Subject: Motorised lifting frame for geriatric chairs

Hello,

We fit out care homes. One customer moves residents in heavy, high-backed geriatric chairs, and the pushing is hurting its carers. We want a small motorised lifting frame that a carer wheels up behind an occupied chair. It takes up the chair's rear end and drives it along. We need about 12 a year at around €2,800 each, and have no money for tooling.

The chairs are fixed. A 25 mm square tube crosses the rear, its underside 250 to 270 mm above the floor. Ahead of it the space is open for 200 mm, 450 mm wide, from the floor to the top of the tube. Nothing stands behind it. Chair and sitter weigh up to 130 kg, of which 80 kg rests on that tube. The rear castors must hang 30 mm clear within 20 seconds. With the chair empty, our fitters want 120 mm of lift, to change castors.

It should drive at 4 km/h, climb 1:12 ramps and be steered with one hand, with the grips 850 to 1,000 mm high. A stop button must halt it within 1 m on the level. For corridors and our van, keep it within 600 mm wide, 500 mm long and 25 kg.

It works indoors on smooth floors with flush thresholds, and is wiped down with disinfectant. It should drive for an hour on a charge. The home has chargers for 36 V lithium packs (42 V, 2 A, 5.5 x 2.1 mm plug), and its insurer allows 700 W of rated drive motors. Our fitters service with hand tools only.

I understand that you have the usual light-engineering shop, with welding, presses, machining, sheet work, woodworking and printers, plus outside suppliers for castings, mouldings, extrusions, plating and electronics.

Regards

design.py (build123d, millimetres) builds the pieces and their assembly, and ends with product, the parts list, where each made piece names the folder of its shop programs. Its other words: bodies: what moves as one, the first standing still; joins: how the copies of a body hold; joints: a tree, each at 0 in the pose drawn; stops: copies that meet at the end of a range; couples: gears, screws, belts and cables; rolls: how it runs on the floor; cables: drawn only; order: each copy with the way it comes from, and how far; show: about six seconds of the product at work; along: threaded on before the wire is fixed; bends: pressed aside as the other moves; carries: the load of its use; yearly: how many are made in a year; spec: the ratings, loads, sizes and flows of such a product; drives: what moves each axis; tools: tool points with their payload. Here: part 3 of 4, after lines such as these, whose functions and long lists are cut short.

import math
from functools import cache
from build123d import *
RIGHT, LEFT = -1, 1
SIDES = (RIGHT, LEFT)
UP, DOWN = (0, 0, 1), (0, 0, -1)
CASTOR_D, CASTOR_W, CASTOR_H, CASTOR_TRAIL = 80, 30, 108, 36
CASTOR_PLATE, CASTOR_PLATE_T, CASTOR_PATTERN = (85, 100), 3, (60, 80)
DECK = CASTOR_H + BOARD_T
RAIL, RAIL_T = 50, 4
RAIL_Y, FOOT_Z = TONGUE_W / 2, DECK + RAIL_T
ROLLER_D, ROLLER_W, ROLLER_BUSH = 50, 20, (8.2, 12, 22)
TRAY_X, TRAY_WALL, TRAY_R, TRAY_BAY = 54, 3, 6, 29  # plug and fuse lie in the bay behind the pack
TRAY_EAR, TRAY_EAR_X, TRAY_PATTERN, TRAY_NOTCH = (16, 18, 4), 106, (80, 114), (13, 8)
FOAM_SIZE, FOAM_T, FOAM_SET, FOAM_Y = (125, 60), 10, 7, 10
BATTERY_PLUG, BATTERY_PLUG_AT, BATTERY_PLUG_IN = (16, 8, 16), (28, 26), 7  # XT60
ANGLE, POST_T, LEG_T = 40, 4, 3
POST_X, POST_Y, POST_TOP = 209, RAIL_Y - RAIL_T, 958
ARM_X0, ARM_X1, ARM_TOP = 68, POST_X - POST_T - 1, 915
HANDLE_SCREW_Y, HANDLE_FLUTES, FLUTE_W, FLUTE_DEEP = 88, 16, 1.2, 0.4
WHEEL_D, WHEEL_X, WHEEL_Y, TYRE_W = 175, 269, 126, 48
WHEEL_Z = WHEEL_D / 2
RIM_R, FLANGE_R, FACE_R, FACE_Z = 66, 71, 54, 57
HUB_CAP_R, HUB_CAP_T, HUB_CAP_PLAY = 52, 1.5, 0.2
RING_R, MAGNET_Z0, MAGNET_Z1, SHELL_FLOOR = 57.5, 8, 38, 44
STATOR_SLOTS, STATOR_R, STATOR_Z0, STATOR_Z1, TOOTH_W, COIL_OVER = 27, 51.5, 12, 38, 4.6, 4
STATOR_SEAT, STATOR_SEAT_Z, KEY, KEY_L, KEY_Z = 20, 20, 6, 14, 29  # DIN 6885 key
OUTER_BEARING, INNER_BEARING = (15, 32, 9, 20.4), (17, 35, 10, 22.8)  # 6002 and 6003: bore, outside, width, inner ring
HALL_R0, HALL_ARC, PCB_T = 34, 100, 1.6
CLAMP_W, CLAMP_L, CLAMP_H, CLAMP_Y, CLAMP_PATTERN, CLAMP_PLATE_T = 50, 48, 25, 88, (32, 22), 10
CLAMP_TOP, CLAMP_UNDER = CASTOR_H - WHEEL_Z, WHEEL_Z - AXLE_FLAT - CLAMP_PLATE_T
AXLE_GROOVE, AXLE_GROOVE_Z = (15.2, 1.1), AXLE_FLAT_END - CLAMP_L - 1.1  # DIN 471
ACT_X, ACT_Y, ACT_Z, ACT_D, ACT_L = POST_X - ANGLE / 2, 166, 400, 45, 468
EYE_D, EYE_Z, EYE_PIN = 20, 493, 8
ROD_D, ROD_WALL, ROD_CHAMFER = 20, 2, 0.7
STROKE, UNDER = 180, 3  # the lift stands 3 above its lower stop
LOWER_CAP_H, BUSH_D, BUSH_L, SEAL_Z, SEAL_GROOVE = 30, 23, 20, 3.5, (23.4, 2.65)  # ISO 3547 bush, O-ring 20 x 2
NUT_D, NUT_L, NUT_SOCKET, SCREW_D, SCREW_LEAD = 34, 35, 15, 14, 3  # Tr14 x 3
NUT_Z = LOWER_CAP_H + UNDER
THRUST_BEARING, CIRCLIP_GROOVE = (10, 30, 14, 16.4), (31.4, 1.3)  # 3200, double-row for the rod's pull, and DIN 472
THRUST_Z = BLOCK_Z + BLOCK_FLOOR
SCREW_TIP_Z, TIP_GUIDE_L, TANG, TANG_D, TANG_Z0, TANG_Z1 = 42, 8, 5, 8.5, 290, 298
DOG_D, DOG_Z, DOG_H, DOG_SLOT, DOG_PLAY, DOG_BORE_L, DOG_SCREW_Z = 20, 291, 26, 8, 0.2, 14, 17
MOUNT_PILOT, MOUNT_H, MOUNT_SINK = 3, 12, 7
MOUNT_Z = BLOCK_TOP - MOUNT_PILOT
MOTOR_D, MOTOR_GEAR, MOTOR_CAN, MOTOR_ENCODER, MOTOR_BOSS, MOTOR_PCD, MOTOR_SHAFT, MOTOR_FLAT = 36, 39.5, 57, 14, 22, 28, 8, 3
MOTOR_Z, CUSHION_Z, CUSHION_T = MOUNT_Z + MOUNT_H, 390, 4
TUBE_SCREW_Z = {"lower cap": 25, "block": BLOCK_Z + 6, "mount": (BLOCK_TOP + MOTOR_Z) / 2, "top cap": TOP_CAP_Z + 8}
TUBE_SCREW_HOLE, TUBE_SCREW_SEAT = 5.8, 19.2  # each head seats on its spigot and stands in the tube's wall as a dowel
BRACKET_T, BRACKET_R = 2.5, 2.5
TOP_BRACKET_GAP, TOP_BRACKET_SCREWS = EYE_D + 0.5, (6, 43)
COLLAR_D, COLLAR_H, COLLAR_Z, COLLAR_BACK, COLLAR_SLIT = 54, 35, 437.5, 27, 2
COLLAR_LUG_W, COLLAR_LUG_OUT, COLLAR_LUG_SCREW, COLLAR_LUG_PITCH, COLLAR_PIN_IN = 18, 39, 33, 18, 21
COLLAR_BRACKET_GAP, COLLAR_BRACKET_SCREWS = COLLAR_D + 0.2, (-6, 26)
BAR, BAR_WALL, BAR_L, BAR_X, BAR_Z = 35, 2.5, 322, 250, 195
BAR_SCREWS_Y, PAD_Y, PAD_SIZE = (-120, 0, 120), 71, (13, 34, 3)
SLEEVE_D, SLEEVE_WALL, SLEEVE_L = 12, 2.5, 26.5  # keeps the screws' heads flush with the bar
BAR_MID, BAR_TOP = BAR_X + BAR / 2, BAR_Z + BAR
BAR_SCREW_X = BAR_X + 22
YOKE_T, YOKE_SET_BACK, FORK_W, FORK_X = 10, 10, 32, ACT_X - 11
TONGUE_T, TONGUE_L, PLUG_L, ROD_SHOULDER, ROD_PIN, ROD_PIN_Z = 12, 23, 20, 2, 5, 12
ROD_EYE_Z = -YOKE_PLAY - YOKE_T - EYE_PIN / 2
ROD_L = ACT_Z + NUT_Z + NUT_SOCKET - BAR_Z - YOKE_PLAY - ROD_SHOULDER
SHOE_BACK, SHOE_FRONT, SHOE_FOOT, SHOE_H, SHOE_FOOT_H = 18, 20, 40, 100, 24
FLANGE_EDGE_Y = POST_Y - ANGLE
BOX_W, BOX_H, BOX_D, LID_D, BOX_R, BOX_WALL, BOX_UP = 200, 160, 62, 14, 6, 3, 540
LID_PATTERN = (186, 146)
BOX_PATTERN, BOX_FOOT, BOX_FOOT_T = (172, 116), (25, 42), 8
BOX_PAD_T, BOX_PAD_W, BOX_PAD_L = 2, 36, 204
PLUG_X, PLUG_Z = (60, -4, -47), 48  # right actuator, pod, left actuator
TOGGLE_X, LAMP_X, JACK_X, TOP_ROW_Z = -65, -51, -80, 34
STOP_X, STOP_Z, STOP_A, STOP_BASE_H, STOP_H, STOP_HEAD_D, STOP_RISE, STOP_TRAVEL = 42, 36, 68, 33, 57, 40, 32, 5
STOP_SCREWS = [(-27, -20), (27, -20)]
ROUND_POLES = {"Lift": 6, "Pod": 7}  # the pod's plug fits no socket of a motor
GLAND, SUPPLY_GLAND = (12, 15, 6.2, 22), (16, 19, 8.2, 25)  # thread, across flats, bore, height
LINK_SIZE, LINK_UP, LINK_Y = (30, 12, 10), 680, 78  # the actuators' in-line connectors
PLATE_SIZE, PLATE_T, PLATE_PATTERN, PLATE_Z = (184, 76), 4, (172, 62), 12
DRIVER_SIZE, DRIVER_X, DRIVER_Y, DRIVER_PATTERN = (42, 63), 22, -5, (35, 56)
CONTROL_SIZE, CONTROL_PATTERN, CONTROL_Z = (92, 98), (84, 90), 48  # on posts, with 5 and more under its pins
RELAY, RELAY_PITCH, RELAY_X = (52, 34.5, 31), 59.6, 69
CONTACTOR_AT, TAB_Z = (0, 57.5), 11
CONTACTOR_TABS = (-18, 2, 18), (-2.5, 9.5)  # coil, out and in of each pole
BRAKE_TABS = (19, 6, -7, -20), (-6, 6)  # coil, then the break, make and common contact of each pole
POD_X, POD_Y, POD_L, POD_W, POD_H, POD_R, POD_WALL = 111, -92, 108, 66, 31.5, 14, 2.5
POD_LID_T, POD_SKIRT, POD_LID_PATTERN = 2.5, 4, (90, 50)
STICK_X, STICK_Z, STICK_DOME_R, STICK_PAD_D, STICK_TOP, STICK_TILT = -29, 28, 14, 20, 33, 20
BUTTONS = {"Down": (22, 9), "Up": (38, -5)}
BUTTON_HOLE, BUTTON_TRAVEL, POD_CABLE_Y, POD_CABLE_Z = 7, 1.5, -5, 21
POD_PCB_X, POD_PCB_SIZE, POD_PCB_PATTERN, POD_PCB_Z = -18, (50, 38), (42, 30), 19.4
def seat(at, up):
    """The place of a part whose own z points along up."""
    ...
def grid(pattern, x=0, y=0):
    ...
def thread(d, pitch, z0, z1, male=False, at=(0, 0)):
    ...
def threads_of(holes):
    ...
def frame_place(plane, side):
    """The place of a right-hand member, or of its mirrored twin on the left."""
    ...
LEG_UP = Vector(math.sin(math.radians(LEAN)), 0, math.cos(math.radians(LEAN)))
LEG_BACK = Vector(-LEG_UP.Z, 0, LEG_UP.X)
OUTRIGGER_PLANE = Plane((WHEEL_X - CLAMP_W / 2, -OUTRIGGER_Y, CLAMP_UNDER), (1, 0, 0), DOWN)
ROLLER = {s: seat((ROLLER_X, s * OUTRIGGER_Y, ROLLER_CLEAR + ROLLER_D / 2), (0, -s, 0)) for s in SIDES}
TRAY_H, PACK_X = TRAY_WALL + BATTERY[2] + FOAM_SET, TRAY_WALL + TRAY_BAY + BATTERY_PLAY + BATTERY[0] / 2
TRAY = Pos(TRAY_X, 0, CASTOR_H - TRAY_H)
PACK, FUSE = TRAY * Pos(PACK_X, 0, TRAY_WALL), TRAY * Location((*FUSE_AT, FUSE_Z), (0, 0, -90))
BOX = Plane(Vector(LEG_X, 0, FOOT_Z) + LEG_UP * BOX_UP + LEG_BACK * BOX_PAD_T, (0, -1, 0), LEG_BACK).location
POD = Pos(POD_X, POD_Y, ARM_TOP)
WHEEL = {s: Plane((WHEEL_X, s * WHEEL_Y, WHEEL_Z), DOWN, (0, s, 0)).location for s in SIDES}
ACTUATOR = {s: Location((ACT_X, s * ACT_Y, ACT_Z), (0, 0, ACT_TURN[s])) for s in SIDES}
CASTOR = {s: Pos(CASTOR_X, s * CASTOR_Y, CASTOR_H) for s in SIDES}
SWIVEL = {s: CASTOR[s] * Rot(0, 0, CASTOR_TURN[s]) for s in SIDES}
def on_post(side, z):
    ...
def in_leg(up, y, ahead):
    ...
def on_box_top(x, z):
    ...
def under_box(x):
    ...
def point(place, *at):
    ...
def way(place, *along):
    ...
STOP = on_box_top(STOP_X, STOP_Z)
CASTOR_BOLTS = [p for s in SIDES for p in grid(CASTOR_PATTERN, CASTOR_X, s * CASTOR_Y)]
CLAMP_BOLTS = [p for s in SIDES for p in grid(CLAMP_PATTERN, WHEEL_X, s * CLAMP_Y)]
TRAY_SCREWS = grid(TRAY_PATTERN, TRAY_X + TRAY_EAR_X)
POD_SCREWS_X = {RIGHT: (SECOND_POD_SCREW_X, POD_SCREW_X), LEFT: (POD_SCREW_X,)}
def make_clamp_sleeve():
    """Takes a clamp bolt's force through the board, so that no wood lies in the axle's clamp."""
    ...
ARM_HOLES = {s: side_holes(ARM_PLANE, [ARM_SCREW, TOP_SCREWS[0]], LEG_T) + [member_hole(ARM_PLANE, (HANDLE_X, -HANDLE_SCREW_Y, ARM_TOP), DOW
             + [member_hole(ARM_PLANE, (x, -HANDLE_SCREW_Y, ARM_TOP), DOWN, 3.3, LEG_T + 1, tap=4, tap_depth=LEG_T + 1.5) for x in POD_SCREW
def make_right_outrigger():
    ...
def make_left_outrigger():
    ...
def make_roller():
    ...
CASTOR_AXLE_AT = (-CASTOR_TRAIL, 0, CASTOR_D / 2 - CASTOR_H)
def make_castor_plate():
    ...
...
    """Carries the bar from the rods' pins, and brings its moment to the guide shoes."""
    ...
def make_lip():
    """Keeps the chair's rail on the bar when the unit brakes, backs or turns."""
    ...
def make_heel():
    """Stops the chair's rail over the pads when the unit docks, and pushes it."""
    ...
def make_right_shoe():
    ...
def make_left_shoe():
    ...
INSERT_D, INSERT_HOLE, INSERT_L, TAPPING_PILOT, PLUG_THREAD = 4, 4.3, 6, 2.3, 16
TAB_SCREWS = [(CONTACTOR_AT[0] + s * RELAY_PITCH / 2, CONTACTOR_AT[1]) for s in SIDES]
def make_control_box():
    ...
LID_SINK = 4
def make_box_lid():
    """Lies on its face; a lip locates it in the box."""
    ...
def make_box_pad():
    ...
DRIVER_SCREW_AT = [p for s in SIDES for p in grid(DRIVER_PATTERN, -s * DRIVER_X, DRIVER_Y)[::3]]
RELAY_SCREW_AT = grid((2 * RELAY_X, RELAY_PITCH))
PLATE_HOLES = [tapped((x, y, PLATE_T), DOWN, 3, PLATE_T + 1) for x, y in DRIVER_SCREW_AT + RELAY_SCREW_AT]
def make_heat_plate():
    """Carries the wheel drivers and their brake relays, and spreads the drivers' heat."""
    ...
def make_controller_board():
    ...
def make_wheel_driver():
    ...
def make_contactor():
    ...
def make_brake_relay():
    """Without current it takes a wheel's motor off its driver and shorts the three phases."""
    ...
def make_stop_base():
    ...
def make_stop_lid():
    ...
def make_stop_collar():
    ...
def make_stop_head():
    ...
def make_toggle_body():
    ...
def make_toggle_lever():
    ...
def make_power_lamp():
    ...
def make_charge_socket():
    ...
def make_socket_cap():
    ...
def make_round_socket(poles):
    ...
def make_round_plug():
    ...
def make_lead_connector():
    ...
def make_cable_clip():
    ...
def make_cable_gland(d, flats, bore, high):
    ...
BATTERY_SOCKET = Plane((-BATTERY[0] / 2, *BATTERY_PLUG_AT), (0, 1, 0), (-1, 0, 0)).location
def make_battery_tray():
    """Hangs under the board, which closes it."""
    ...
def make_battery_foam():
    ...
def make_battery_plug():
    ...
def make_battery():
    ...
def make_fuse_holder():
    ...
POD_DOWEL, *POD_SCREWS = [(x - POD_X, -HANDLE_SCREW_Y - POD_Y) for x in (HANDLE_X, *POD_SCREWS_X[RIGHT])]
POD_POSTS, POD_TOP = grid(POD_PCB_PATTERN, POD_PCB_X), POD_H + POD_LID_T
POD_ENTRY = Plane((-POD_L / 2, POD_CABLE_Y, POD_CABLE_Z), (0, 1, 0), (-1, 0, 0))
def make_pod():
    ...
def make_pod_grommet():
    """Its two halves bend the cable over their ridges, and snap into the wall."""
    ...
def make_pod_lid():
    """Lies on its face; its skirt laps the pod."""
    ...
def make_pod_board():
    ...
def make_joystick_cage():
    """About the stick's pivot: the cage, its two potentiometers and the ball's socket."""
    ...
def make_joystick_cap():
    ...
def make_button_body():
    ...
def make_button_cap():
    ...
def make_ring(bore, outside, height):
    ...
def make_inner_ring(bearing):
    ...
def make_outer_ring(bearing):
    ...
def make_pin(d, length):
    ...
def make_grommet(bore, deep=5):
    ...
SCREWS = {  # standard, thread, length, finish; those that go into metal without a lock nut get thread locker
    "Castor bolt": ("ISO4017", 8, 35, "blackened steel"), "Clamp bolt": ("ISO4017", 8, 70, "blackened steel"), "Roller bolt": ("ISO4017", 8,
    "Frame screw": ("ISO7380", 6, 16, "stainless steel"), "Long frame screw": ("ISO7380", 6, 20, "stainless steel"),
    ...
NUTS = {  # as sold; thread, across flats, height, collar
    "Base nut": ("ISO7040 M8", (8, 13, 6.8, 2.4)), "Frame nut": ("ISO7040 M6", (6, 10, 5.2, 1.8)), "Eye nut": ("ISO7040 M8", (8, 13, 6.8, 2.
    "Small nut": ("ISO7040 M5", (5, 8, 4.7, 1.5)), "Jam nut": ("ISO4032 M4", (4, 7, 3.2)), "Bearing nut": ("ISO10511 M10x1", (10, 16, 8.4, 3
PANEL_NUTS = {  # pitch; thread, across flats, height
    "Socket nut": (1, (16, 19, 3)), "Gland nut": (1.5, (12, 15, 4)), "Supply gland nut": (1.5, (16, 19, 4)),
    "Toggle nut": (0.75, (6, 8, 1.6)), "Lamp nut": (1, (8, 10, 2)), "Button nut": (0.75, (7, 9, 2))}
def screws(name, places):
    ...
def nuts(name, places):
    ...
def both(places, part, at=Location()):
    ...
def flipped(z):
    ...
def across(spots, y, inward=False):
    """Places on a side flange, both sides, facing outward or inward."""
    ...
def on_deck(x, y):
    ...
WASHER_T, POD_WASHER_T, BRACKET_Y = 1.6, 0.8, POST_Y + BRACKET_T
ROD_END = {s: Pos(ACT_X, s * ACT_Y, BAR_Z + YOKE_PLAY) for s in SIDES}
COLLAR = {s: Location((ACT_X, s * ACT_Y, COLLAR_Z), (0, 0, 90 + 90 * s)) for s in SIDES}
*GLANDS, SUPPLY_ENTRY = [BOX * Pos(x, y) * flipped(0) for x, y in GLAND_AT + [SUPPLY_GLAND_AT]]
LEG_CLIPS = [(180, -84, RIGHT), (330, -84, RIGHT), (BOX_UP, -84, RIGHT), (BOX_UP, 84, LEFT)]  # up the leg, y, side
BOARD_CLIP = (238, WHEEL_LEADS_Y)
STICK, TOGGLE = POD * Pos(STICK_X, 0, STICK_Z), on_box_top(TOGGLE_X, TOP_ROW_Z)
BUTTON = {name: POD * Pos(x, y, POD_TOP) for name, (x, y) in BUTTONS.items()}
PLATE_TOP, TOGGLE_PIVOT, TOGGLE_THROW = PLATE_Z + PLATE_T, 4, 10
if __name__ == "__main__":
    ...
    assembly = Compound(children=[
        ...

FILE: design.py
        *nuts("Jam nut", [seat((x, s * HANDLE_SCREW_Y, ARM_TOP - LEG_T), DOWN) for s in SIDES for x in POD_SCREWS_X[s]]),  # Jam nut

        *both(CASTOR, make_castor_plate()),  # Castor plate
        *both(SWIVEL, make_castor_fork()),  # Castor fork
        *both(SWIVEL, make_castor_wheel(), seat(CASTOR_AXLE_AT, (0, 1, 0))),  # Castor wheel
        *screws("Castor bolt", [seat((x, y, CASTOR_H - CASTOR_PLATE_T), DOWN) for x, y in CASTOR_BOLTS]),  # Castor bolt
        *[Pos(x, y, DECK) * make_ring(8.4, 16, WASHER_T) for x, y in CASTOR_BOLTS if abs(y) > RAIL_Y],  # Board washer
        *[Pos(WHEEL_X, s * CLAMP_Y, WHEEL_Z) * make_axle_block() for s in SIDES],  # Axle block
        *[Pos(WHEEL_X, s * CLAMP_Y, CLAMP_UNDER) * make_axle_plate() for s in SIDES],  # Axle plate
        *[Pos(x, y, CASTOR_H) * make_clamp_sleeve() for x, y in CLAMP_BOLTS],  # Clamp sleeve
        *screws("Clamp bolt", [seat((x, y, CLAMP_UNDER - RAIL_T), DOWN) for x, y in CLAMP_BOLTS]),  # Clamp bolt
        *nuts("Base nut", [on_deck(x, y) for x, y in CASTOR_BOLTS + CLAMP_BOLTS]),  # Base nut
        frame_place(OUTRIGGER_PLANE, RIGHT) * make_right_outrigger(),  # Right outrigger-1
        frame_place(OUTRIGGER_PLANE, LEFT) * make_left_outrigger(),  # Left outrigger-1
        *both(ROLLER, make_roller()),  # Roller
        *both(ROLLER, make_ring(*ROLLER_BUSH)),  # Roller bush
        *screws("Roller bolt", [ROLLER[s] * flipped(-RAIL_T) for s in SIDES]),  # Roller bolt
        *both(ROLLER, make_ring(8.4, 16, WASHER_T), Pos(0, 0, ROLLER_BUSH[2])),  # Roller washer
        *nuts("Base nut", [ROLLER[s] * Pos(0, 0, ROLLER_BUSH[2] + WASHER_T) for s in SIDES]),  # Base nut
        TRAY * make_battery_tray(),  # Battery tray-1
        *screws("Tray screw", [Pos(x, y) * flipped(CASTOR_H - TRAY_EAR[2]) for x, y in TRAY_SCREWS]),  # Tray screw
        PACK * make_battery(),  # Battery-1
        PACK * BATTERY_SOCKET * make_battery_plug(),  # Battery plug-1
        Pos(TRAY_X + PACK_X, FOAM_Y, CASTOR_H - FOAM_T) * make_battery_foam(),  # Battery foam-1
        FUSE * make_fuse_holder(),  # Fuse holder-1
        *screws("Tapping screw", [FUSE * Pos(0, 0, 2)]),  # Tapping screw

        *both(WHEEL, make_axle()),  # Axle
        *both(WHEEL, make_axle_circlip(), Pos(0, 0, AXLE_GROOVE_Z + 0.05)),  # Axle circlip
        *both(WHEEL, make_stator_key(), Pos(KEY_FLOOR, 0, KEY_Z)),  # Stator key
        *both(WHEEL, make_grommet(5.2, deep=7), seat(LEAD_EXIT["at"], (1, 0, 0))),  # Axle grommet
        *both(WHEEL, make_stator_core()),  # Stator core
        *both(WHEEL, make_stator_winding()),  # Stator winding
        *[WHEEL[s] * at * make_hall_sensor() for s in SIDES for at in HALL_AT],  # Hall sensor
        *both(WHEEL, make_hall_board(), flipped(STATOR_Z0 - COIL_OVER)),  # Hall board
        *both(WHEEL, make_wheel_shell()),  # Wheel shell
        *both(WHEEL, make_hub_cap(), Pos(0, 0, FACE_Z - HUB_CAP_T)),  # Hub cap
        *both(WHEEL, make_magnet_ring()),  # Magnet ring
        *both(WHEEL, make_tyre()),  # Tyre
        *both(WHEEL, make_wheel_cover()),  # Wheel cover
        *both(WHEEL, make_inner_ring(OUTER_BEARING), Pos(0, 0, SHELL_FLOOR)),  # Shell bearing inner ring
        *both(WHEEL, make_outer_ring(OUTER_BEARING), Pos(0, 0, SHELL_FLOOR)),  # Shell bearing outer ring
        *both(WHEEL, make_inner_ring(INNER_BEARING), Pos(0, 0, INNER_SEAT_END)),  # Cover bearing inner ring
        *both(WHEEL, make_outer_ring(INNER_BEARING), Pos(0, 0, INNER_SEAT_END)),  # Cover bearing outer ring
        *screws("Cover screw", [WHEEL[s] * Pos(x, y) * flipped(COVER_BACK) for s in SIDES for x, y in COVER_SCREW_AT]),  # Cover screw

        *both(ACTUATOR, make_actuator_tube()),  # Actuator tube
        *both(ACTUATOR, make_top_cap()),  # Top cap
        *both(ACTUATOR, make_lower_cap()),  # Lower cap
        *both(ACTUATOR, make_bearing_block()),  # Bearing block
        *both(ACTUATOR, make_motor_mount()),  # Motor mount
        *screws("Tube screw", [ACTUATOR[s] * seat((0, k * TUBE_SCREW_SEAT, z), (0, k, 0)) for s in SIDES for z in TUBE_SCREW_Z.values() for k in SIDES]),  # Tube screw
        *both(ACTUATOR, make_grommet(4.2), Pos(*GROMMET_AT, ACT_L)),  # Lead grommet
        *both(ACTUATOR, make_lift_gearbox(), flipped(MOTOR_Z)),  # Lift gearbox
        *both(ACTUATOR, make_lift_motor(), flipped(MOTOR_Z)),  # Lift motor
        *both(ACTUATOR, make_lift_motor_shaft(), flipped(MOTOR_Z)),  # Lift motor shaft
        *screws("Motor screw", [ACTUATOR[s] * Pos(x, y) * flipped(MOUNT_Z + MOUNT_SINK) for s in SIDES for x, y in MOTOR_SCREW_AT]),  # Motor screw
        *both(ACTUATOR, make_motor_cushion(), Pos(0, 0, CUSHION_Z)),  # Motor cushion
        *both(ACTUATOR, make_fork_coupling(), Pos(0, 0, DOG_Z)),  # Fork coupling
        *screws("Set screw", [ACTUATOR[s] * seat((MOTOR_FLAT + SCREWS["Set screw"][2], 0, DOG_Z + DOG_SCREW_Z), (1, 0, 0)) for s in SIDES]),  # Set screw
        *both(ACTUATOR, make_inner_ring(THRUST_BEARING), Pos(0, 0, THRUST_Z)),  # Screw bearing inner ring
        *both(ACTUATOR, make_outer_ring(THRUST_BEARING), Pos(0, 0, THRUST_Z)),  # Screw bearing outer ring
        *both(ACTUATOR, make_circlip(), Pos(0, 0, CIRCLIP_Z + 0.05)),  # Circlip
        *nuts("Bearing nut", [ACTUATOR[s] * Pos(0, 0, CIRCLIP_Z) for s in SIDES]),  # Bearing nut
        *both(ACTUATOR, make_lead_screw()),  # Lead screw
        *both(ACTUATOR, make_drive_nut(), Pos(0, 0, NUT_Z)),  # Drive nut
        *screws("Nut set screw", [ACTUATOR[s] * seat((0.5 - NUT_D / 2, 0, NUT_Z + NUT_SOCKET / 2), (-1, 0, 0)) for s in SIDES]),  # Nut set screw
        *both(ACTUATOR, make_tip_guide(), Pos(0, 0, SCREW_TIP_Z - TIP_GUIDE_L)),  # Tip guide
        *screws("Tip screw", [ACTUATOR[s] * flipped(SCREW_TIP_Z - TIP_GUIDE_L) for s in SIDES]),  # Tip screw
        *both(ACTUATOR, make_ring(ROD_D + 0.06, BUSH_D + 0.04, BUSH_L), Pos(0, 0, LOWER_CAP_H - BUSH_L - 1)),  # Rod bush
        *both(ACTUATOR, make_rod_seal(), Pos(0, 0, SEAL_Z + SEAL_GROOVE[1] / 2)),  # Rod seal
        *[ACTUATOR[s] * at * make_limit_switch() for s in SIDES for at in SWITCH_AT],  # Limit switch
        *[ACTUATOR[s] * at * make_limit_lever() for s in SIDES for at in SWITCH_AT],  # Limit lever
        *[ACTUATOR[s] * at * make_limit_diode() for s in SIDES for at in SWITCH_AT],  # Limit diode

        *both(ACTUATOR, make_switch_rail()),  # Switch rail
        *both(ROD_END, make_rod(), Pos(0, 0, ROD_SHOULDER)),  # Rod
        *both(ROD_END, make_rod_eye()),  # Rod eye
        *both(ROD_END, make_pin(ROD_PIN, ROD_D), seat((-ROD_D / 2, 0, ROD_PIN_Z), (1, 0, 0))),  # Rod pin
        *both(ROD_END, make_pin(EYE_PIN, FORK_W), seat((0, -FORK_W / 2, ROD_EYE_Z), (0, 1, 0))),  # Eye pin

        *[on_post(s, ACT_Z + EYE_Z) * make_post_cheek() for s in SIDES],  # Post cheek
        *[on_post(s, ACT_Z + EYE_Z) * make_lap_cheek() for s in SIDES],  # Lap cheek
        *screws("Eye bolt", [seat((ACT_X - TOP_BRACKET_GAP / 2 - BRACKET_T, s * ACT_Y, ACT_Z + EYE_Z), (-1, 0, 0)) for s in SIDES]),  # Eye bolt
        *nuts("Eye nut", [seat((ACT_X + TOP_BRACKET_GAP / 2 + BRACKET_T, s * ACT_Y, ACT_Z + EYE_Z), (1, 0, 0)) for s in SIDES]),  # Eye nut
        *[on_post(s, COLLAR_Z) * make_collar_bracket() for s in SIDES],  # Collar bracket
        *both(COLLAR, make_collar()),  # Collar
        *screws("Collar pivot screw", [COLLAR[s] * seat((k * (COLLAR_BRACKET_GAP / 2 + BRACKET_T), COLLAR_PIN_IN, 0), (k, 0, 0)) for s in SIDES for k in SIDES]),  # Collar pivot screw
        *screws("Collar clamp screw", [COLLAR[s] * seat((-COLLAR_LUG_W / 2, -COLLAR_LUG_SCREW, z), (-1, 0, 0)) for s in SIDES for z in LUG_SCREWS_Z]),  # Collar clamp screw
        Pos(0, 0, BAR_Z) * make_lift_yoke(),  # Lift yoke-1
        Pos(BAR_MID, 0, BAR_Z + BAR / 2) * make_lift_bar(),  # Lift bar-1
        *[place * make_bar_plug() for place in across([(BAR_MID, BAR_Z + BAR / 2)], BAR_L / 2)],  # Bar plug
        *[Pos(BAR_SCREW_X, s * PAD_Y, BAR_TOP) * make_bar_pad() for s in SIDES],  # Bar pad
        *[Pos(BAR_SCREW_X, y, BAR_Z + BAR_WALL) * make_bar_sleeve() for y in BAR_SCREWS_Y],  # Bar sleeve
        *screws("Bar screw", [Pos(BAR_SCREW_X, y, BAR_Z + BAR_WALL + SLEEVE_L) for y in BAR_SCREWS_Y]),  # Bar screw
        *both(LIP, make_lip()),  # Lip
        *both(HEEL, make_heel()),  # Heel
        *screws("Catch screw", [Pos(x, y) * flipped(BAR_Z - YOKE_T) for x, y in CATCH_SCREW_AT]),  # Catch screw
        Pos(POST_X, -FLANGE_EDGE_Y, BAR_Z) * make_right_shoe(),  # Right shoe-1
        Pos(POST_X, FLANGE_EDGE_Y, BAR_Z) * make_left_shoe(),  # Left shoe-1
        *[Pos(x, y, BAR_Z + SHOE_FOOT_H) * make_ring(6.4, 12, WASHER_T) for x, y in SHOE_SCREW_AT],  # Shoe washer
        *screws("Shoe screw", [Pos(x, y, BAR_Z + SHOE_FOOT_H + WASHER_T) for x, y in SHOE_SCREW_AT]),  # Shoe screw

        BOX * make_control_box(),  # Control box-1
        BOX * flipped(BOX_D + LID_D) * make_box_lid(),  # Box lid-1
        *[BOX * Pos(-s * BOX_PATTERN[0] / 2, 0, -BOX_PAD_T) * make_box_pad() for s in SIDES],  # Box pad
        *screws("Box screw", [BOX * Pos(x, y, BOX_FOOT_T) for x, y in grid(BOX_PATTERN)]),  # Box screw
        *nuts("Small nut", [BOX * Pos(x, y) * flipped(-BOX_PAD_T - LEG_T) for x, y in grid(BOX_PATTERN)]),  # Small nut
        *[BOX * Pos(x, y, BOX_D - INSERT_L) * make_ring(3, INSERT_D, INSERT_L) for x, y in grid(LID_PATTERN)],  # Insert
        *screws("Lid screw", [BOX * Pos(x, y, BOX_D + LID_D - LID_SINK) for x, y in grid(LID_PATTERN)]),  # Lid screw
        BOX * Pos(0, 0, PLATE_Z) * make_heat_plate(),  # Heat plate-1
        *[BOX * Pos(-s * DRIVER_X, DRIVER_Y, PLATE_TOP) * make_wheel_driver() for s in SIDES],  # Wheel driver
        *[BOX * Location((-s * RELAY_X, 0, PLATE_TOP), (0, 0, 90)) * make_brake_relay() for s in SIDES],  # Brake relay
        *screws("Board screw", [BOX * Pos(x, y, PLATE_TOP + 4) for x, y in DRIVER_SCREW_AT] + [BOX * Pos(x, y, PLATE_TOP + 2) for x, y in RELAY_SCREW_AT]),  # Board screw
        BOX * Pos(0, 0, CONTROL_Z) * make_controller_board(),  # Controller board-1
        BOX * Pos(*CONTACTOR_AT, TAB_Z) * make_contactor(),  # Contactor-1
        *screws("Tapping screw", [BOX * Pos(x, y, TAB_Z + 2) for x, y in TAB_SCREWS] + [BOX * Pos(x, y, CONTROL_Z + PCB_T) for x, y in grid(CONTROL_PATTERN)]),  # Tapping screw
        *screws("Plate screw", [BOX * Pos(x, y, PLATE_TOP) for x, y in grid(PLATE_PATTERN)]),  # Plate screw
        STOP * make_stop_base(),  # Stop base-1
        STOP * flipped(STOP_H) * make_stop_lid(),  # Stop lid-1
        STOP * Pos(0, 0, STOP_H) * make_stop_collar(),  # Stop collar-1
        STOP * Pos(0, 0, STOP_H) * make_stop_head(),  # Stop head-1
        *screws("Stop screw", [STOP * Pos(x, y) * flipped(-BOX_WALL) for x, y in STOP_SCREWS]),  # Stop screw
        TOGGLE * make_toggle_body(),  # Toggle body-1
        TOGGLE * Location((0, 0, TOGGLE_PIVOT), (0, -TOGGLE_THROW, 0)) * make_toggle_lever(),  # Toggle lever-1
        *nuts("Toggle nut", [TOGGLE]),  # Toggle nut
        on_box_top(LAMP_X, TOP_ROW_Z) * make_power_lamp(),  # Power lamp-1
        on_box_top(JACK_X, TOP_ROW_Z) * make_charge_socket(),  # Charge socket-1
        on_box_top(JACK_X, TOP_ROW_Z) * make_socket_cap(),  # Socket cap-1
        *nuts("Lamp nut", [on_box_top(x, TOP_ROW_Z) * flipped(-BOX_WALL) for x in (LAMP_X, JACK_X)]),  # Lamp nut
        *[under_box(x) * make_round_socket(ROUND_POLES["Lift"]) for x in PLUG_X[::2]],  # Lift socket
        under_box(PLUG_X[1]) * make_round_socket(ROUND_POLES["Pod"]),  # Pod socket-1
        *nuts("Socket nut", [under_box(x) * flipped(-BOX_WALL) for x in PLUG_X]),  # Socket nut
        *[under_box(x) * make_round_plug() for x in PLUG_X[::2]],  # Lift plug
        under_box(PLUG_X[1]) * make_round_plug(),  # Pod plug-1
        *[Plane(in_leg(LINK_UP, s * LINK_Y, LEG_T), LEG_UP, -LEG_BACK).location * make_lead_connector() for s in SIDES],  # Lead connector
        *[Plane(in_leg(up, y, LEG_T), LEG_UP, -LEG_BACK).location * make_cable_clip() for up, y, _ in LEG_CLIPS],  # Cable clip
        Pos(*BOARD_CLIP) * flipped(CASTOR_H) * make_cable_clip(),  # Cable clip
        *[place * make_cable_gland(*GLAND) for place in GLANDS],  # Cable gland
        *nuts("Gland nut", [place * flipped(-BOX_WALL) for place in GLANDS]),  # Gland nut
        SUPPLY_ENTRY * make_cable_gland(*SUPPLY_GLAND),  # Supply gland-1
        *nuts("Supply gland nut", [SUPPLY_ENTRY * flipped(-BOX_WALL)]),  # Supply gland nut

        POD * make_pod(),  # Pod-1
        POD * flipped(POD_TOP) * make_pod_lid(),  # Pod lid-1
        *[POD * Pos(x, y, POD_WALL) * make_ring(4.3, 9, POD_WASHER_T) for x, y in POD_SCREWS],  # Pod washer
        *screws("Pod screw", [POD * Pos(x, y, POD_WALL + POD_WASHER_T) for x, y in POD_SCREWS]),  # Pod screw
        *[POD * Pos(x, y, z - INSERT_L) * make_ring(3, INSERT_D, INSERT_L) for z, at in ((POD_PCB_Z, POD_POSTS), (POD_H, grid(POD_LID_PATTERN))) for x, y in at],  # Insert
        POD * Pos(POD_PCB_X, 0, POD_PCB_Z) * make_pod_board(),  # Pod board-1
        *screws("Board screw", [POD * Pos(x, y, POD_PCB_Z + PCB_T) for x, y in POD_POSTS]),  # Board screw
        *screws("Pod lid screw", [POD * Pos(x, y, POD_TOP) for x, y in grid(POD_LID_PATTERN)]),  # Pod lid screw
        POD * POD_ENTRY.location * make_pod_grommet(),  # Pod grommet-1
        STICK * make_joystick_cage(),  # Joystick cage-1
        STICK * make_joystick_cap(),  # Joystick cap-1
        BUTTON["Down"] * make_button_body(),  # Down button-1
        BUTTON["Up"] * make_button_body(),  # Up button-1
        BUTTON["Down"] * make_button_cap(),  # Down button cap-1
        BUTTON["Up"] * make_button_cap(),  # Up button cap-1
        *nuts("Button nut", [place * flipped(-POD_LID_T) for place in BUTTON.values()]),  # Button nut
    ])


# ======== The product

def made(name, material, finish, **more):
    return {name: {"folder": name.lower().replace(" ", "_"), "material": material, "finish": finish, **more}}


def bought(sold_as, parts):
    """parts: name: (material, finish, grams) or with its further words."""
    return {name: {"bought": sold_as, "material": p[0], "finish": p[1], "grams": p[2], **(p[3] if len(p) > 3 else {})} for name, p in parts.items()}


def copies(name, first, last):
    return [f"{name}-{k}" for k in range(first, last + 1)]


def of(k, *names):
    return [f"{name}-{k}" for name in names]


def put(names, come_from, travel=40, **more):
    return {"put": names if isinstance(names, list) else [names], "from": list(come_from), "travel": travel, **more}


PROFILE, ALLOY, BRIGHT = "aluminium 6063-T6", "aluminium 6061-T6", "aluminium"
PIECES = {
    **made("Base board", "plywood", "white paint"),
    **{k: v for hand in ("Right", "Left") for member in ("rail", "post", "leg", "outrigger") for k, v in made(f"{hand} {member}", PROFILE, BRIGHT).items()},
    **made("Right arm", PROFILE, BRIGHT, threads=threads_of(ARM_HOLES[RIGHT])),
    **made("Left arm", PROFILE, BRIGHT, threads=threads_of([{**h, "at": (-h["at"][0], *h["at"][1:])} for h in ARM_HOLES[LEFT]])),
    **made("Leg spacer", "aluminium 5052-H32", BRIGHT), **made("Handlebar", PROFILE, BRIGHT), **made("Edge guard", "PA12", "black plastic"),
    **made("Handlebar sleeve", "stainless steel 304", "stainless steel"), **made("Clamp sleeve", "stainless steel 304", "stainless steel"),
    **made("Axle block", ALLOY, BRIGHT), **made("Axle plate", "structural steel S355", "zinc steel"), **made("Axle", "steel C45", "blackened steel"),
    **made("Wheel shell", ALLOY, BRIGHT, threads=threads_of(SHELL_HOLES)), **made("Hub cap", "ABS", "#3a4146 plastic"), **made("Wheel cover", ALLOY, "black paint"),
    **made("Hall board", "FR4", "green"), **made("Controller board", "FR4", "green"), **made("Pod board", "FR4", "black"),
    **made("Actuator tube", PROFILE, BRIGHT), **made("Top cap", ALLOY, BRIGHT, threads=threads_of(TOP_CAP_SEATS)),
    **made("Lower cap", ALLOY, BRIGHT, threads=threads_of(LOWER_CAP_HOLES)), **made("Bearing block", ALLOY, BRIGHT, threads=threads_of(BLOCK_HOLES)),
    **made("Motor mount", ALLOY, BRIGHT, threads=threads_of(MOUNT_HOLES)), **made("Motor cushion", "rubber NBR", "black rubber"),
    **made("Fork coupling", "steel C45", "blackened steel", threads=threads_of(DOG_HOLES)), **made("Tip guide", "acetal (POM)", "white plastic"),
    **made("Rod", "stainless steel 304", "stainless steel", threads=[thread(ROD_D, 1, ROD_L - NUT_SOCKET - 1, ROD_L, True)]),
    **made("Rod eye", "steel C45", "blackened steel"), **made("Switch rail", "PA12", "white plastic"),
    **made("Lip", ALLOY, BRIGHT, threads=threads_of(CATCH_HOLES)), **made("Heel", ALLOY, BRIGHT, threads=threads_of(CATCH_HOLES)),
    **{k: v for name in ("Post cheek", "Lap cheek", "Collar bracket") for k, v in made(name, "stainless steel 304", "stainless steel").items()},
    **made("Collar", ALLOY, BRIGHT, threads=threads_of(COLLAR_HOLES)), **made("Lift yoke", ALLOY, "black paint", threads=threads_of(YOKE_HOLES)),
    **made("Lift bar", PROFILE, BRIGHT), **made("Bar sleeve", "stainless steel 304", "stainless steel"), **made("Bar pad", "rubber NR", "black rubber"),
    **made("Right shoe", "acetal (POM)", "light grey plastic"), **made("Left shoe", "acetal (POM)", "light grey plastic"),
    **made("Control box", "PA12", "#d3d3cb plastic"), **made("Box lid", "PA12", "#dedfda plastic"), **made("Box pad", "rubber EPDM", "black rubber"),
    **made("Heat plate", "aluminium 5052-H32", BRIGHT, threads=threads_of(PLATE_HOLES)), **made("Battery foam", "foam", "dark grey foam"), **made("Battery tray", "PA12", "black plastic"),
    **made("Pod", "resin", "clear"), **made("Pod lid", "resin", "clear"),

    **{name: {"bought": f"{std} {'M' * std.startswith('ISO')}{d}x{length}", "finish": finish} for name, (std, d, length, finish) in SCREWS.items()},
    **{name: {"bought": sold_as} for name, (sold_as, _) in NUTS.items()},
    **{name: {"bought": f"panel nut M{d} x {pitch}", "material": "brass", "finish": "nickel plated", "threads": [thread(d, pitch, 0, high)]}
       for name, (pitch, (d, _, high)) in PANEL_NUTS.items()},
    "Board washer": {"bought": "ISO7089 M8"}, "Roller washer": {"bought": "ISO7089 M8"}, "Shoe washer": {"bought": "ISO7089 M6"}, "Pod washer": {"bought": "ISO7089 M4"},
    "Rod pin": {"bought": f"ISO2338 {ROD_PIN}x{ROD_D}"}, "Eye pin": {"bought": f"ISO2338 {EYE_PIN}x{FORK_W}"}, "Rod seal": {"bought": "ORING 20x2"},
    **{f"{name} bearing {ring} ring": {"bought": f"BEARING {size}"} for name, size in (("Shell", 6002), ("Cover", 6003), ("Screw", 3200)) for ring in ("inner", "outer")},  # all sealed, the hub's with C3 play
    **bought("brass glue-in insert M3 x 6", {"Insert": ("brass", "brass", 0.3, {"threads": [thread(3, 0.5, 0, INSERT_L)]})}),
    **bought("parallel key DIN 6885 A 6 x 6 x 14", {"Stator key": ("steel C45", "steel", 3.6)}),
    **bought("bore circlip DIN 472 30 x 1.2", {"Circlip": ("spring steel", "blackened steel", 2, {"flexible": True})}),
    **bought("shaft circlip DIN 471 16 x 1, groove 15.2 x 1.1", {"Axle circlip": ("spring steel", "blackened steel", 0.76, {"flexible": True})}),
    **bought("nylon roller 50 x 20 with steel axle bush 8 x 12 x 22, 80 kg", {"Roller": ("pa6", "black plastic", 41), "Roller bush": ("zinc steel", "zinc steel", 10)}),
    **bought("wrapped composite bush 20 x 23 x 20", {"Rod bush": ("steel and PTFE", "bronze", 15)}),
    **bought("cotton grip tape, wound 112 long", {"Grip": ("fabric", "#f1e8d2 fabric", 8)}),
    **bought("rubber ferrule for 28 mm tube", {"End cap": ("rubber", "black rubber", 12)}),
    **bought("ribbed plug for square tube 35 x 35 x 2.5", {"Bar plug": ("LDPE", "white plastic", 6)}),
    **bought("hook-and-loop strap 25 wide", {"Cable strap": ("fabric", "black fabric", 5)}),
    **bought("strain relief bush for 4 mm cable", {"Lead grommet": ("rubber", "grey rubber", 0.4)}),
    **bought("plain cable bush 5 x 7", {"Axle grommet": ("rubber", "black rubber", 0.3)}),
    **bought("strain relief bushing, hole 10 x 9, round cord 5", {"Pod grommet": ("pa6", "light grey plastic", 0.95)}),
    **bought("rubber dust cap for a 5.5 mm power socket", {"Socket cap": ("rubber", "dark grey rubber", 0.2)}),
    **bought("plate castor with blue elastic wheel 80 x 30, holes 80 x 60, 80 kg", {
        "Castor plate": ("zinc steel", "zinc steel", 295), "Castor fork": ("zinc steel", "zinc steel", 256), "Castor wheel": ("rubber", "#22427c rubber", 125)}),
    **bought("solid scooter tyre, 6.5 inch class, 175 x 48", {"Tyre": ("rubber NR", "black rubber", 480)}),
    **bought("wound stator 103 x 26, 27 slots, 3 sensor notches, for a frameless outer-rotor motor 36 V 350 W", {
        "Stator core": ("electrical steel", "dark grey steel", 850), "Stator winding": ("copper", "copper", 330)}),
    **bought("Hall latch DRV5013, flat TO-92 case, 5 V", {"Hall sensor": ("epoxy and copper", "black plastic", 0.1)}),
    **bought("rotor ring 115 x 30 with 30 neodymium magnets N35H, for a frameless outer-rotor motor 36 V 350 W", {"Magnet ring": ("steel and neodymium", "nickel plated", 410)}),
    **bought("planetary gear motor 36 mm, 24 V, 110 rpm, 1.5 N m, encoder", {
        "Lift gearbox": ("steel and zinc", "steel", 182, {"threads": [thread(3, 0.5, 0, -7, at=at) for at in MOTOR_SCREW_AT]}),
        "Lift motor": ("zinc steel", "grey zinc steel", 227), "Lift motor shaft": ("steel C45", "steel", 11)}),
    **bought(f"lead screw Tr14 x 3, {TANG_Z1 - SCREW_TIP_Z} long, ends machined, greased, with acetal nut", {
        "Lead screw": ("steel C45", "steel", 228, {"threads": [thread(10, 1, CIRCLIP_Z, TANG_Z0, True), thread(5, 0.8, SCREW_TIP_Z, SCREW_TIP_Z + 12)]}),
        "Drive nut": ("acetal (POM)", "white plastic", 34, {"threads": [thread(ROD_D, 1, 0, NUT_SOCKET), *threads_of([NUT_LOCK])]})}),
    **bought("subminiature microswitch with lever, 13 x 6, 3 A", {
        "Limit switch": ("pbt", "black plastic", 0.6), "Limit lever": ("stainless spring steel 301", "stainless steel", 0.1, {"flexible": True})}),
    **bought("rectifier diode 2 A 100 V, DO-15", {"Limit diode": ("epoxy and copper", "black plastic", 0.3)}),
    **bought("lithium-ion battery pack 36 V 4.4 Ah 20 A, 10S2P, 135 x 90 x 60, with protection board and thermistor, charged through its XT60 socket", {"Battery": ("lithium-ion cells", "blue plastic", 980)}),
    **bought("brushless motor driver module 6 to 60 V, 16 A, 20 A peak, Hall inputs, speed pulse output", {"Wheel driver": ("FR4 and aluminium", "dark green plastic", 55)}),
    **bought("power relay, two poles, 30 A 60 V DC, coil 36 V 1.6 W, with flanges", {"Contactor": ("pbt", "black plastic", 86)}),
    **bought("power relay, two changeover poles, 30 A 60 V DC, coil 36 V 1.6 W, with flanges", {"Brake relay": ("pbt", "black plastic", 86)}),
    **bought("blade fuse holder with fuse 58 V 20 A", {"Fuse holder": ("pa6", "black plastic", 12)}),
    **bought("emergency stop box, black and yellow, flat 40 mm mushroom, latching, 1 NC 10 A, rear entry", {
        "Stop base": ("abs", "black plastic", 60, {"threads": [thread(4, 0.7, 0, 10, at=at) for at in STOP_SCREWS]}),
        "Stop lid": ("abs", "#f7b016 plastic", 40), "Stop collar": ("pa6", "black plastic", 24), "Stop head": ("pa6", "#e0342f plastic", 14)}),
    **bought("miniature toggle switch, single pole, 2 A 48 V DC, 6 mm bush", {
        "Toggle body": ("brass", "nickel plated", 3.4, {"threads": [thread(6, 0.75, -BOX_WALL, 6, True)]}), "Toggle lever": ("brass", "chrome", 0.35)}),
    **bought("panel indicator with threaded bezel, 8 mm, red LED, 36 V 10 mA", {"Power lamp": ("brass", "#d8574f plastic", 2, {"threads": [thread(8, 1, 0, -8, True)]})}),
    "Charge socket": {"bought": "JACK 5.5x2.1", "finish": "dark grey plastic"},  # with a break contact
    **{k: v for name, poles in ROUND_POLES.items() for k, v in bought(f"round metal panel socket M16 x 1, keyed, {poles} poles, 5 A", {
        f"{name} socket": ("zinc", "nickel plated", 9, {"threads": [thread(PLUG_THREAD, 1, -9, 0, True), thread(PLUG_THREAD, 1, 2, 8, True)]})}).items()},
    **{k: v for name, poles in ROUND_POLES.items() for k, v in bought(f"round metal cable plug M16 x 1 with boot, keyed, {poles} poles, 5 A", {
        f"{name} plug": ("zinc", "nickel plated", 14, {"threads": [thread(PLUG_THREAD, 1, 3, 8)]})}).items()},
    **bought("keyed battery plug XT60, 2 poles, 30 A", {"Battery plug": ("pa6 and brass", "yellow plastic", 3)}),
    **bought("adhesive cable clip 20 x 28", {"Cable clip": ("pa6", "white plastic", 1.6)}),
    **bought("in-line connector pair, keyed, 6 poles, 5 A, on an adhesive mount", {"Lead connector": ("pa6", "yellow plastic", 5)}),
    "Cable gland": {"bought": "GLAND M12", "finish": "light grey plastic"}, "Supply gland": {"bought": "GLAND M16", "finish": "light grey plastic"},
    **bought("thumb joystick, two 10k potentiometers, spring centred", {"Joystick cage": ("steel and pbt", "steel", 6), "Joystick cap": ("abs", "black plastic", 4)}),
    **{k: v for name, colour in (("Down", "red"), ("Up", "green")) for k, v in bought(f"push button 7 mm, momentary, 1 A, {colour}", {
        f"{name} button": ("abs", f"{colour} plastic", 2, {"threads": [thread(BUTTON_HOLE, 0.75, -10, 0, True)]}), f"{name} button cap": ("abs", "black plastic", 0.5)}).items()},
}

HANDS = ((1, RIGHT, "right"), (2, LEFT, "left"))
BODIES = {
    "frame": ["Base board-1"],
    "carriage": ["Lift yoke-1", "Lift bar-1", "Right shoe-1", "Left shoe-1", *copies("Bar pad", 1, 2), *copies("Bar plug", 1, 2), *copies("Bar sleeve", 1, 3), *copies("Bar screw", 1, 3), *copies("Shoe washer", 1, 4),
                 *copies("Shoe screw", 1, 4), *copies("Catch screw", 1, 8), *[c for k in (1, 2) for c in of(k, "Lip", "Heel", "Rod", "Rod eye", "Rod pin", "Eye pin", "Drive nut", "Nut set screw")]],
    "stop head": ["Stop head-1"], "toggle": ["Toggle lever-1"], "stick": ["Joystick cap-1"], "down cap": ["Down button cap-1"], "up cap": ["Up button cap-1"]}
JOINTS = [
    {"name": "lift", "type": "slide", "on": "frame", "moves": "carriage", "at": [ACT_X, 0, BAR_Z], "axis": UP, "range": [-UNDER, STROKE - UNDER]},
    {"name": "stop button", "type": "slide", "on": "frame", "moves": "stop head", "at": point(STOP, 0, 0, STOP_H), "axis": tuple(-LEG_UP), "range": [0, STOP_TRAVEL], "holds_by": ["Stop head-1", "Stop collar-1"]},
    {"name": "main switch", "type": "hinge", "on": "frame", "moves": "toggle", "at": point(TOGGLE, 0, 0, TOGGLE_PIVOT), "axis": way(TOGGLE, 0, 1, 0), "range": [0, 2 * TOGGLE_THROW], "holds_by": ["Toggle lever-1", "Toggle body-1"]},
    {"name": "joystick", "type": "ball", "on": "frame", "moves": "stick", "at": point(STICK, 0, 0, 0), "axis": UP,
     "range": [-STICK_TILT, STICK_TILT], "holds_by": "hand"},  # a gimbal of two axes that springs back to its middle and can't twist
    # each button springs back when it is let go
    *[{"name": f"{name.lower()} button", "type": "slide", "on": "frame", "moves": f"{name.lower()} cap", "at": point(place, 0, 0, 0), "axis": DOWN, "range": [0, BUTTON_TRAVEL], "holds_by": "hand"} for name, place in BUTTON.items()]]
JOINS = [["Cable strap-1", "Right post-1", "tie"],  # wrapped round it and closed by its hooks and loops
         ["Battery plug-1", "Battery-1", "press"],  # pushed in by hand and held by its spring contacts
         ["Battery foam-1", "Base board-1", "glue"], ["Socket cap-1", "Charge socket-1", "press"], ["Pod grommet-1", "Pod-1", "snap"], ["Joystick cage-1", "Pod board-1", "solder"],
         *[[f"Cable clip-{k}", "Right leg-1" if s == RIGHT else "Left leg-1", "glue"] for k, (_, _, s) in enumerate(LEG_CLIPS, 1)], ["Cable clip-5", "Base board-1", "glue"],
         *[[c, "Control box-1", "glue"] for c in copies("Insert", 1, 4)], *[[c, "Pod-1", "glue"] for c in copies("Insert", 5, 12)]]
COUPLES, BENDS, ORDER = [], [], []

for k, s, hand in HANDS:
    out, inward, Hand = (0, s, 0), (0, -s, 0), hand.title()
    cover_screws, tube_screws = copies("Cover screw", 6 * k - 5, 6 * k), copies("Tube screw", 8 * k - 7, 8 * k)
    low, high, sensors, switch_side = 2 * k - 1, 2 * k, copies("Hall sensor", 3 * k - 2, 3 * k), way(ACTUATOR[s], 1, 0, 0)
    BODIES |= {f"{hand} rotor": of(k, "Wheel shell", "Hub cap", "Magnet ring", "Tyre", "Wheel cover", "Shell bearing outer ring", "Cover bearing outer ring") + cover_screws,
               f"{hand} fork": of(k, "Castor fork"), f"{hand} castor": of(k, "Castor wheel"), f"{hand} roller": of(k, "Roller"),
               f"{hand} spindle": of(k, "Lead screw", "Lift motor shaft", "Fork coupling", "Set screw", "Screw bearing inner ring", "Bearing nut", "Tip guide", "Tip screw")}
    JOINTS += [{"name": f"{hand} wheel", "type": "hinge", "on": "frame", "moves": f"{hand} rotor", "at": point(WHEEL[s], 0, 0, TYRE_W / 2), "axis": [0, 1, 0]},
               {"name": f"{hand} swivel", "type": "hinge", "on": "frame", "moves": f"{hand} fork", "at": point(CASTOR[s], 0, 0, 0), "axis": UP},
               {"name": f"{hand} castor wheel", "type": "hinge", "on": f"{hand} fork", "moves": f"{hand} castor", "at": point(SWIVEL[s], *CASTOR_AXLE_AT), "axis": way(SWIVEL[s], 0, -1, 0)},
               {"name": f"{hand} anti-tip roller", "type": "hinge", "on": "frame", "moves": f"{hand} roller", "at": point(ROLLER[s], 0, 0, ROLLER_BUSH[2] / 2), "axis": [0, 1, 0]},
               {"name": f"{hand} lead screw", "type": "hinge", "on": "frame", "moves": f"{hand} spindle", "at": point(ACTUATOR[s], 0, 0, THRUST_Z), "axis": UP}]
    COUPLES += [{"follows": f"{hand} lead screw", "drive": "lift", "ratio": -360 / SCREW_LEAD, "between": of(k, "Lead screw", "Drive nut"), "unit": True}]
    BENDS += [[f"Limit lever-{n}", f"Drive nut-{k}"] for n in (low, high)]
    JOINS += [[*of(k, a, b), how] for a, b, how in (
        ("Stator core", "Axle", "press"), ("Axle grommet", "Axle", "glue"), ("Hall board", "Stator winding", "glue"), ("Magnet ring", "Wheel shell", "glue"), ("Tyre", "Wheel shell", "press"), ("Hub cap", "Wheel shell", "glue"),
        ("Shell bearing outer ring", "Wheel shell", "press"), ("Cover bearing outer ring", "Wheel cover", "press"),
        ("Screw bearing outer ring", "Bearing block", "press"),
        ("Rod bush", "Lower cap", "press"), ("Lead grommet", "Top cap", "glue"), ("Motor cushion", "Lift motor", "glue"),
        ("Switch rail", "Lower cap", "glue"), ("Switch rail", "Bearing block", "glue"), ("Motor mount", "Bearing block", "glue"),
        ("Rod pin", "Rod eye", "press"), ("Eye pin", "Rod eye", "press"), ("Collar", "Actuator tube", "clamp"))]
    JOINS += [join for n in (low, high) for join in ([f"Limit switch-{n}", f"Switch rail-{k}", "glue"], [*of(n, "Limit diode", "Limit switch"), "solder"])]
    JOINS += [join for sensor in sensors for join in ([sensor, f"Stator core-{k}", "glue"], [sensor, f"Hall board-{k}", "solder"])]
    JOINS += [[f"Bar pad-{k}", "Lift bar-1", "glue"],
              [f"Grip-{k}", "Handlebar-1", "glue"], [f"End cap-{k}", "Handlebar-1", "press"], [f"Edge guard-{k}", f"{Hand} arm-1", "glue"], [f"Box pad-{k}", f"{Hand} leg-1", "glue"],
              [f"Lead connector-{k}", f"{Hand} leg-1", "glue"], [f"Bar plug-{k}", "Lift bar-1", "press"]]

    def tube_screw_steps(row):
        return [put(tube_screws[2 * row + n], way(ACTUATOR[s], 0, side, 0), 15) for n, side in enumerate(SIDES)]

    ORDER += [
        {"group": f"{hand} stator", "steps": [
            {"put": of(k, "Axle")}, put(of(k, "Stator key", "Axle grommet"), DOWN, 15), put(of(k, "Stator core", "Stator winding"), out, 50),
            put(sensors, inward, 15), put(f"Hall board-{k}", inward, 80)]},
        {"group": f"{hand} cover", "steps": [{"put": of(k, "Wheel cover")}, put(of(k, "Cover bearing inner ring", "Cover bearing outer ring"), out, 20)]},
        {"group": f"{hand} hub wheel", "steps": [
            {"put": of(k, "Wheel shell")}, put(of(k, "Shell bearing inner ring", "Shell bearing outer ring"), inward, 60), put(f"Magnet ring-{k}", inward, 45),
            put(f"Tyre-{k}", inward, 55), put(f"@{hand} stator", inward, 60), put(f"@{hand} cover", inward, 80), put(cover_screws, inward, 20), put(f"Hub cap-{k}", out, 10)]},
        {"group": f"{hand} spindle", "steps": [
            {"put": of(k, "Bearing block")}, put(of(k, "Screw bearing inner ring", "Screw bearing outer ring"), UP, 55), put(f"Circlip-{k}", UP, 45),
            put(of(k, "Lead screw", "Drive nut"), DOWN, 60), put(f"Bearing nut-{k}", UP, 45),
            put(f"Tip guide-{k}", DOWN, 15), put(f"Tip screw-{k}", DOWN, 25), put(f"Rod-{k}", DOWN, 30),
            put(f"Nut set screw-{k}", way(ACTUATOR[s], -1, 0, 0), 15)]},
        {"group": f"{hand} motor", "steps": [
            {"put": of(k, "Motor mount")}, put(of(k, "Lift gearbox", "Lift motor", "Lift motor shaft"), UP, 25), put(copies("Motor screw", 4 * k - 3, 4 * k), DOWN, 25),
            put(f"Fork coupling-{k}", DOWN, 25), put(f"Set screw-{k}", way(ACTUATOR[s], 1, 0, 0), 20), put(f"Motor cushion-{k}", UP, 45)]},
        {"group": f"{hand} lower cap", "steps": [
            {"put": of(k, "Lower cap")}, put(f"Rod seal-{k}", DOWN, 10), put(f"Rod bush-{k}", UP, 25)]},
        {"group": f"{hand} switches", "steps": [
            {"put": of(k, "Switch rail")}, *[put(of(n, "Limit switch", "Limit lever"), switch_side, 15) for n in (low, high)], put(copies("Limit diode", low, high), switch_side, 15)]},
        {"group": f"{hand} cartridge", "steps": [  # built and wired in the open, with its wire flats in line
            {"put": [f"@{hand} spindle"]}, put(f"@{hand} lower cap", DOWN, 270), put(f"@{hand} switches", switch_side, 15), put(f"@{hand} motor", UP, 35)]},
        {"group": f"{hand} actuator", "steps": [
            {"put": of(k, "Actuator tube")}, put(f"@{hand} cartridge", DOWN, 440), *tube_screw_steps(0), *tube_screw_steps(1), *tube_screw_steps(2),
            put(f"Top cap-{k}", UP, 25), *tube_screw_steps(3), put(f"Lead grommet-{k}", UP, 45),
            put(f"Collar-{k}", DOWN, 290), put(f"Rod eye-{k}", DOWN, 30), put(f"Rod pin-{k}", (-1, 0, 0), 25), put(f"Eye pin-{k}", out, 35)]},
        {"group": f"{hand} outrigger", "steps": [
            {"put": [f"{Hand} outrigger-1"]}, put(f"Roller bolt-{k}", out, 50), put(of(k, "Roller", "Roller bush"), inward), put(f"Roller washer-{k}", inward, 20), put(f"Base nut-{16 + k}", inward, 20)]}]

ORDER += [{"put": ["Base board-1"]}, put(["Right rail-1", "Left rail-1"], UP),
          *[put(of(k, "Castor plate", "Castor fork", "Castor wheel"), DOWN) for k in (1, 2)],
          put(copies("Castor bolt", 1, 8), DOWN), put(copies("Board washer", 1, 4), UP), put(copies("Base nut", 1, 8), UP)]

for k, s, hand in HANDS:
    out, inward, Hand = (0, s, 0), (0, -s, 0), hand.title()
    ORDER += [put(f"{Hand} post-1", UP, 60), put(copies("Frame screw", 2 * k - 1, 2 * k), out), put(copies("Frame nut", 2 * k - 1, 2 * k), inward, 50),
              put(f"Leg spacer-{k}", UP), put(f"{Hand} leg-1", (-1, 0, 0), 60), put(f"Lead connector-{k}", inward, 30),
              put(copies("Long frame screw", 2 * k - 1, 2 * k), out), put(copies("Frame nut", 11 + 2 * k, 12 + 2 * k), inward, 55),
              put(f"{Hand} arm-1", (-1, 0, 0), 50), put(copies("Frame screw", 3 + 2 * k, 4 + 2 * k), out), put(copies("Frame nut", 3 + 2 * k, 4 + 2 * k), inward, 55),
              put(of(k, "Post cheek", "Collar bracket"), out), put(f"Lap cheek-{k}", out, 70),
              put(copies("Frame screw", 7 + 2 * k, 8 + 2 * k) + copies("Long frame screw", 3 + 2 * k, 4 + 2 * k), out, 90),
              put(copies("Frame nut", 7 + 2 * k, 8 + 2 * k) + [f"Frame nut-{16 + k}", f"Frame nut-{18 + k}"], inward, 55), put(f"Edge guard-{k}", (-1, 0, 0), 90),
              put(copies("Clamp sleeve", 4 * k - 3, 4 * k), DOWN, 20), put(f"Axle block-{k}", DOWN), put(f"@{hand} hub wheel", out, 70), put(f"Axle circlip-{k}", inward, 10),
              put(f"Axle plate-{k}", DOWN), put(f"@{hand} outrigger", DOWN), put(copies("Clamp bolt", 4 * k - 3, 4 * k), DOWN, 75), put(copies("Base nut", 5 + 4 * k, 8 + 4 * k), UP),
              put(f"@{hand} actuator", out, 60), put(f"Eye bolt-{k}", (-1, 0, 0), 45), put(f"Eye nut-{k}", (1, 0, 0), 20),
              *[put(f"Collar pivot screw-{2 * k - 1 + n}", way(COLLAR[s], side, 0, 0), 15) for n, side in enumerate(SIDES)],
              put(copies("Collar clamp screw", 2 * k - 1, 2 * k), way(COLLAR[s], -1, 0, 0), 25)]
ORDER += [*[{"put": [f"Cable clip-{k}"], "path": [list(-LEG_BACK * 5), [0, -s * 60, 0], list(LEG_BACK * 80)]} for k, (_, _, s) in enumerate(LEG_CLIPS, 1)], put("Cable clip-5", DOWN, 20),
          {"group": "carriage", "steps": [
              {"put": ["Lift yoke-1"]}, put("Lift bar-1", UP), put(copies("Bar sleeve", 1, 3), UP), put(copies("Bar screw", 1, 3), UP, 50), put(copies("Bar pad", 1, 2), UP),
              put("Bar plug-1", (0, -1, 0), 20), put("Bar plug-2", (0, 1, 0), 20), put(copies("Lip", 1, 2) + copies("Heel", 1, 2), UP), put(copies("Catch screw", 1, 8), DOWN, 25)]},
          put("@carriage", (1, 0, 0), 60), put("Right shoe-1", (0, 1, 0), 30), put("Left shoe-1", (0, -1, 0), 30), put(copies("Shoe washer", 1, 4), UP), put(copies("Shoe screw", 1, 4), UP, 50),
          put("Handlebar-1", (0, -1, 0), 370), {"put": copies("Grip", 1, 2), "in_place": "wound"}, put("End cap-1", (0, -1, 0)), put("End cap-2", (0, 1, 0)),
          {"put": ["Cable strap-1"], "in_place": "wound"},
          {"group": "pod board", "steps": [{"put": ["Pod board-1"]}, put(of(1, "Joystick cage", "Joystick cap"), UP, 15)]},
          {"group": "pod lid", "steps": [{"put": ["Pod lid-1"]}, *[put(of(1, f"{name} button", f"{name} button cap"), UP, 25) for name in BUTTONS], put(copies("Button nut", 1, 2), DOWN, 20)]},
          {"group": "pod", "steps": [{"put": ["Pod-1"]}, put(copies("Insert", 5, 12), UP, 25), put("Pod grommet-1", (-1, 0, 0), 10)]},
          put(copies("Handlebar sleeve", 1, 2), DOWN), put(copies("Handlebar screw", 1, 2), UP, 50), put(copies("Small nut", 1, 2), DOWN, 60),
          put("@pod", UP), put(copies("Pod washer", 1, 2), UP), put(copies("Pod screw", 1, 2) + ["Spare pod screw-1"], UP, 50), put(copies("Jam nut", 1, 3), DOWN, 60),
          put("@pod board", UP), put(copies("Board screw", 9, 12), UP, 25), put("@pod lid", UP, 50), put(copies("Pod lid screw", 1, 4), UP, 15),
          {"group": "box", "steps": [
              {"put": ["Control box-1"]}, put(copies("Insert", 1, 4), LEG_BACK, 10), put("Contactor-1", LEG_BACK, 60),
              put(copies("Tapping screw", 2, 3), LEG_BACK, 60), put(of(1, "Stop base", "Stop lid", "Stop collar", "Stop head"), LEG_UP),
              put(copies("Stop screw", 1, 2), -LEG_UP, 15), put(of(1, "Toggle body", "Toggle lever"), -LEG_UP, 24), put("Toggle nut-1", LEG_UP, 25),
              put(["Power lamp-1", "Charge socket-1"], LEG_UP, 20), put(copies("Lamp nut", 1, 2), -LEG_UP, 15),
              put(copies("Lift socket", 1, 2) + ["Pod socket-1"], -LEG_UP, 20), put(copies("Socket nut", 1, 3), LEG_UP, 15),
              put(copies("Cable gland", 1, 2) + ["Supply gland-1"], -LEG_BACK, 15), put(copies("Gland nut", 1, 2) + ["Supply gland nut-1"], LEG_BACK, 15), put("Socket cap-1", LEG_UP, 10)]},
          {"group": "boards", "steps": [
              {"put": ["Heat plate-1"]}, put(copies("Wheel driver", 1, 2) + copies("Brake relay", 1, 2), LEG_BACK, 10), put(copies("Board screw", 1, 8), LEG_BACK, 45)]},
          put(copies("Box pad", 1, 2), LEG_BACK), put("@box", LEG_BACK), put(copies("Box screw", 1, 4), LEG_BACK, 80), *[{"put": copies("Small nut", n, n + 1), "path": [list(-LEG_BACK * 30), [0, -s * 45, 0], list(-LEG_BACK * 160)]} for n, s in ((3, LEFT), (5, RIGHT))],
          put("@boards", LEG_BACK, 70), put(copies("Plate screw", 1, 4), LEG_BACK, 60), put("Controller board-1", LEG_BACK, 25), put(copies("Tapping screw", 4, 7), LEG_BACK, 25),
          put("Box lid-1", LEG_BACK), put(copies("Lid screw", 1, 4), LEG_BACK, 25), put(copies("Lift plug", 1, 2) + ["Pod plug-1"], -LEG_UP, 15),
          {"group": "battery", "steps": [
              {"put": ["Battery tray-1"]}, put("Fuse holder-1", UP, 70), put("Tapping screw-1", UP, 70), put("Battery-1", UP, 70), {"put": ["Battery plug-1"], "path": [[-8, 0, 0], [0, 0, 50]]}]},
          put("Battery foam-1", DOWN, 15), put("@battery", DOWN, 20), put(copies("Tray screw", 1, 4), DOWN, 20)]


def cable(d, finish, points, place=Location()):
    """Through points, or (point, direction), all on the frame."""
    spots = [Vector(p[0] if len(p) == 2 else p) for p in points]
    chords = [(b - a).normalized() for a, b in zip(spots, spots[1:])]
    ways = [Vector(p[1]) if len(p) == 2 else before + after for p, before, after in zip(points, chords[:1] + chords, chords + chords[-1:])]
    return {"d": d, "finish": finish, "through": [["frame", point(place, *at), way(place, *along.normalized())] for at, along in zip(spots, ways)]}


def along_axis(place, *heights):
    """Points on a fitting's axis, in the order in which the cable passes them."""
    heading = way(place, 0, 0, math.copysign(1, heights[-1] - heights[0]))
    return [(point(place, 0, 0, z), heading) for z in heights]


def in_box(*points):
    return [point(BOX, *p) for p in points]


BLACK, RED, GREEN, GREY = "black rubber", "#c8323a rubber", "#2f8a48 rubber", "grey rubber"
PHASES = ("yellow rubber", "green rubber", "blue rubber")
BOARD_TOP, TERMINAL_Z, PINS_Y, POD_PCB_TOP = CONTROL_Z + PCB_T, PLATE_TOP + 11, 12 - BOX_H / 2, POD_PCB_Z + PCB_T
SUPPLY_END, MOTOR_END_Y = DRIVER_Y + DRIVER_SIZE[1] / 2, DRIVER_Y - DRIVER_SIZE[1] / 2
AHEAD, ASTERN = (0, 1, 0), (0, -1, 0)
# The controller's sockets, from the middle of the board
SOCKETS = {"supply": (-7, 41), "contactor": (5, 41), "switch": (-31, 43), "stop": (16, 43), "coil": (26, 43), "lamp": (-22, 43), "charge": (-39.5, 35), "pod": (-14, -38),
           "right lift": (26, -41), "left lift": (-26, -41), "right encoder": (26, -30), "left encoder": (-26, -30), "right wheel": (41, 21), "left wheel": (-41, 21),
           "right brake": (41, 8), "left brake": (-41, 8)}
POD_SOCKETS = {"cable": (-11, -12.5), "buttons": (19, 0)}


def tab(column, row):
    return CONTACTOR_AT[0] + CONTACTOR_TABS[0][column], CONTACTOR_AT[1] + CONTACTOR_TABS[1][row], TAB_Z + RELAY[2] + 8


def brake_tab(column, row):
    return RELAY_X + BRAKE_TABS[1][row], BRAKE_TABS[0][column], PLATE_TOP + RELAY[2] + 8


def battery_pole(side):
    return point(PACK * BATTERY_SOCKET, 3.6 * side, 0, BATTERY_PLUG[2] - BATTERY_PLUG_IN), (-1, 0, 0)


def fuse_pole(x):
    return point(FUSE, x, -2, 6)


def driver_terminal(side, dx, dz=0):
    return -side * (DRIVER_X + dx), SUPPLY_END, TERMINAL_Z + dz


def into(name, dx=0, dy=0):
    x, y = SOCKETS[name]
    return (x + dx, y + dy, BOARD_TOP + (3 if name in ("supply", "contactor") else 1)), DOWN
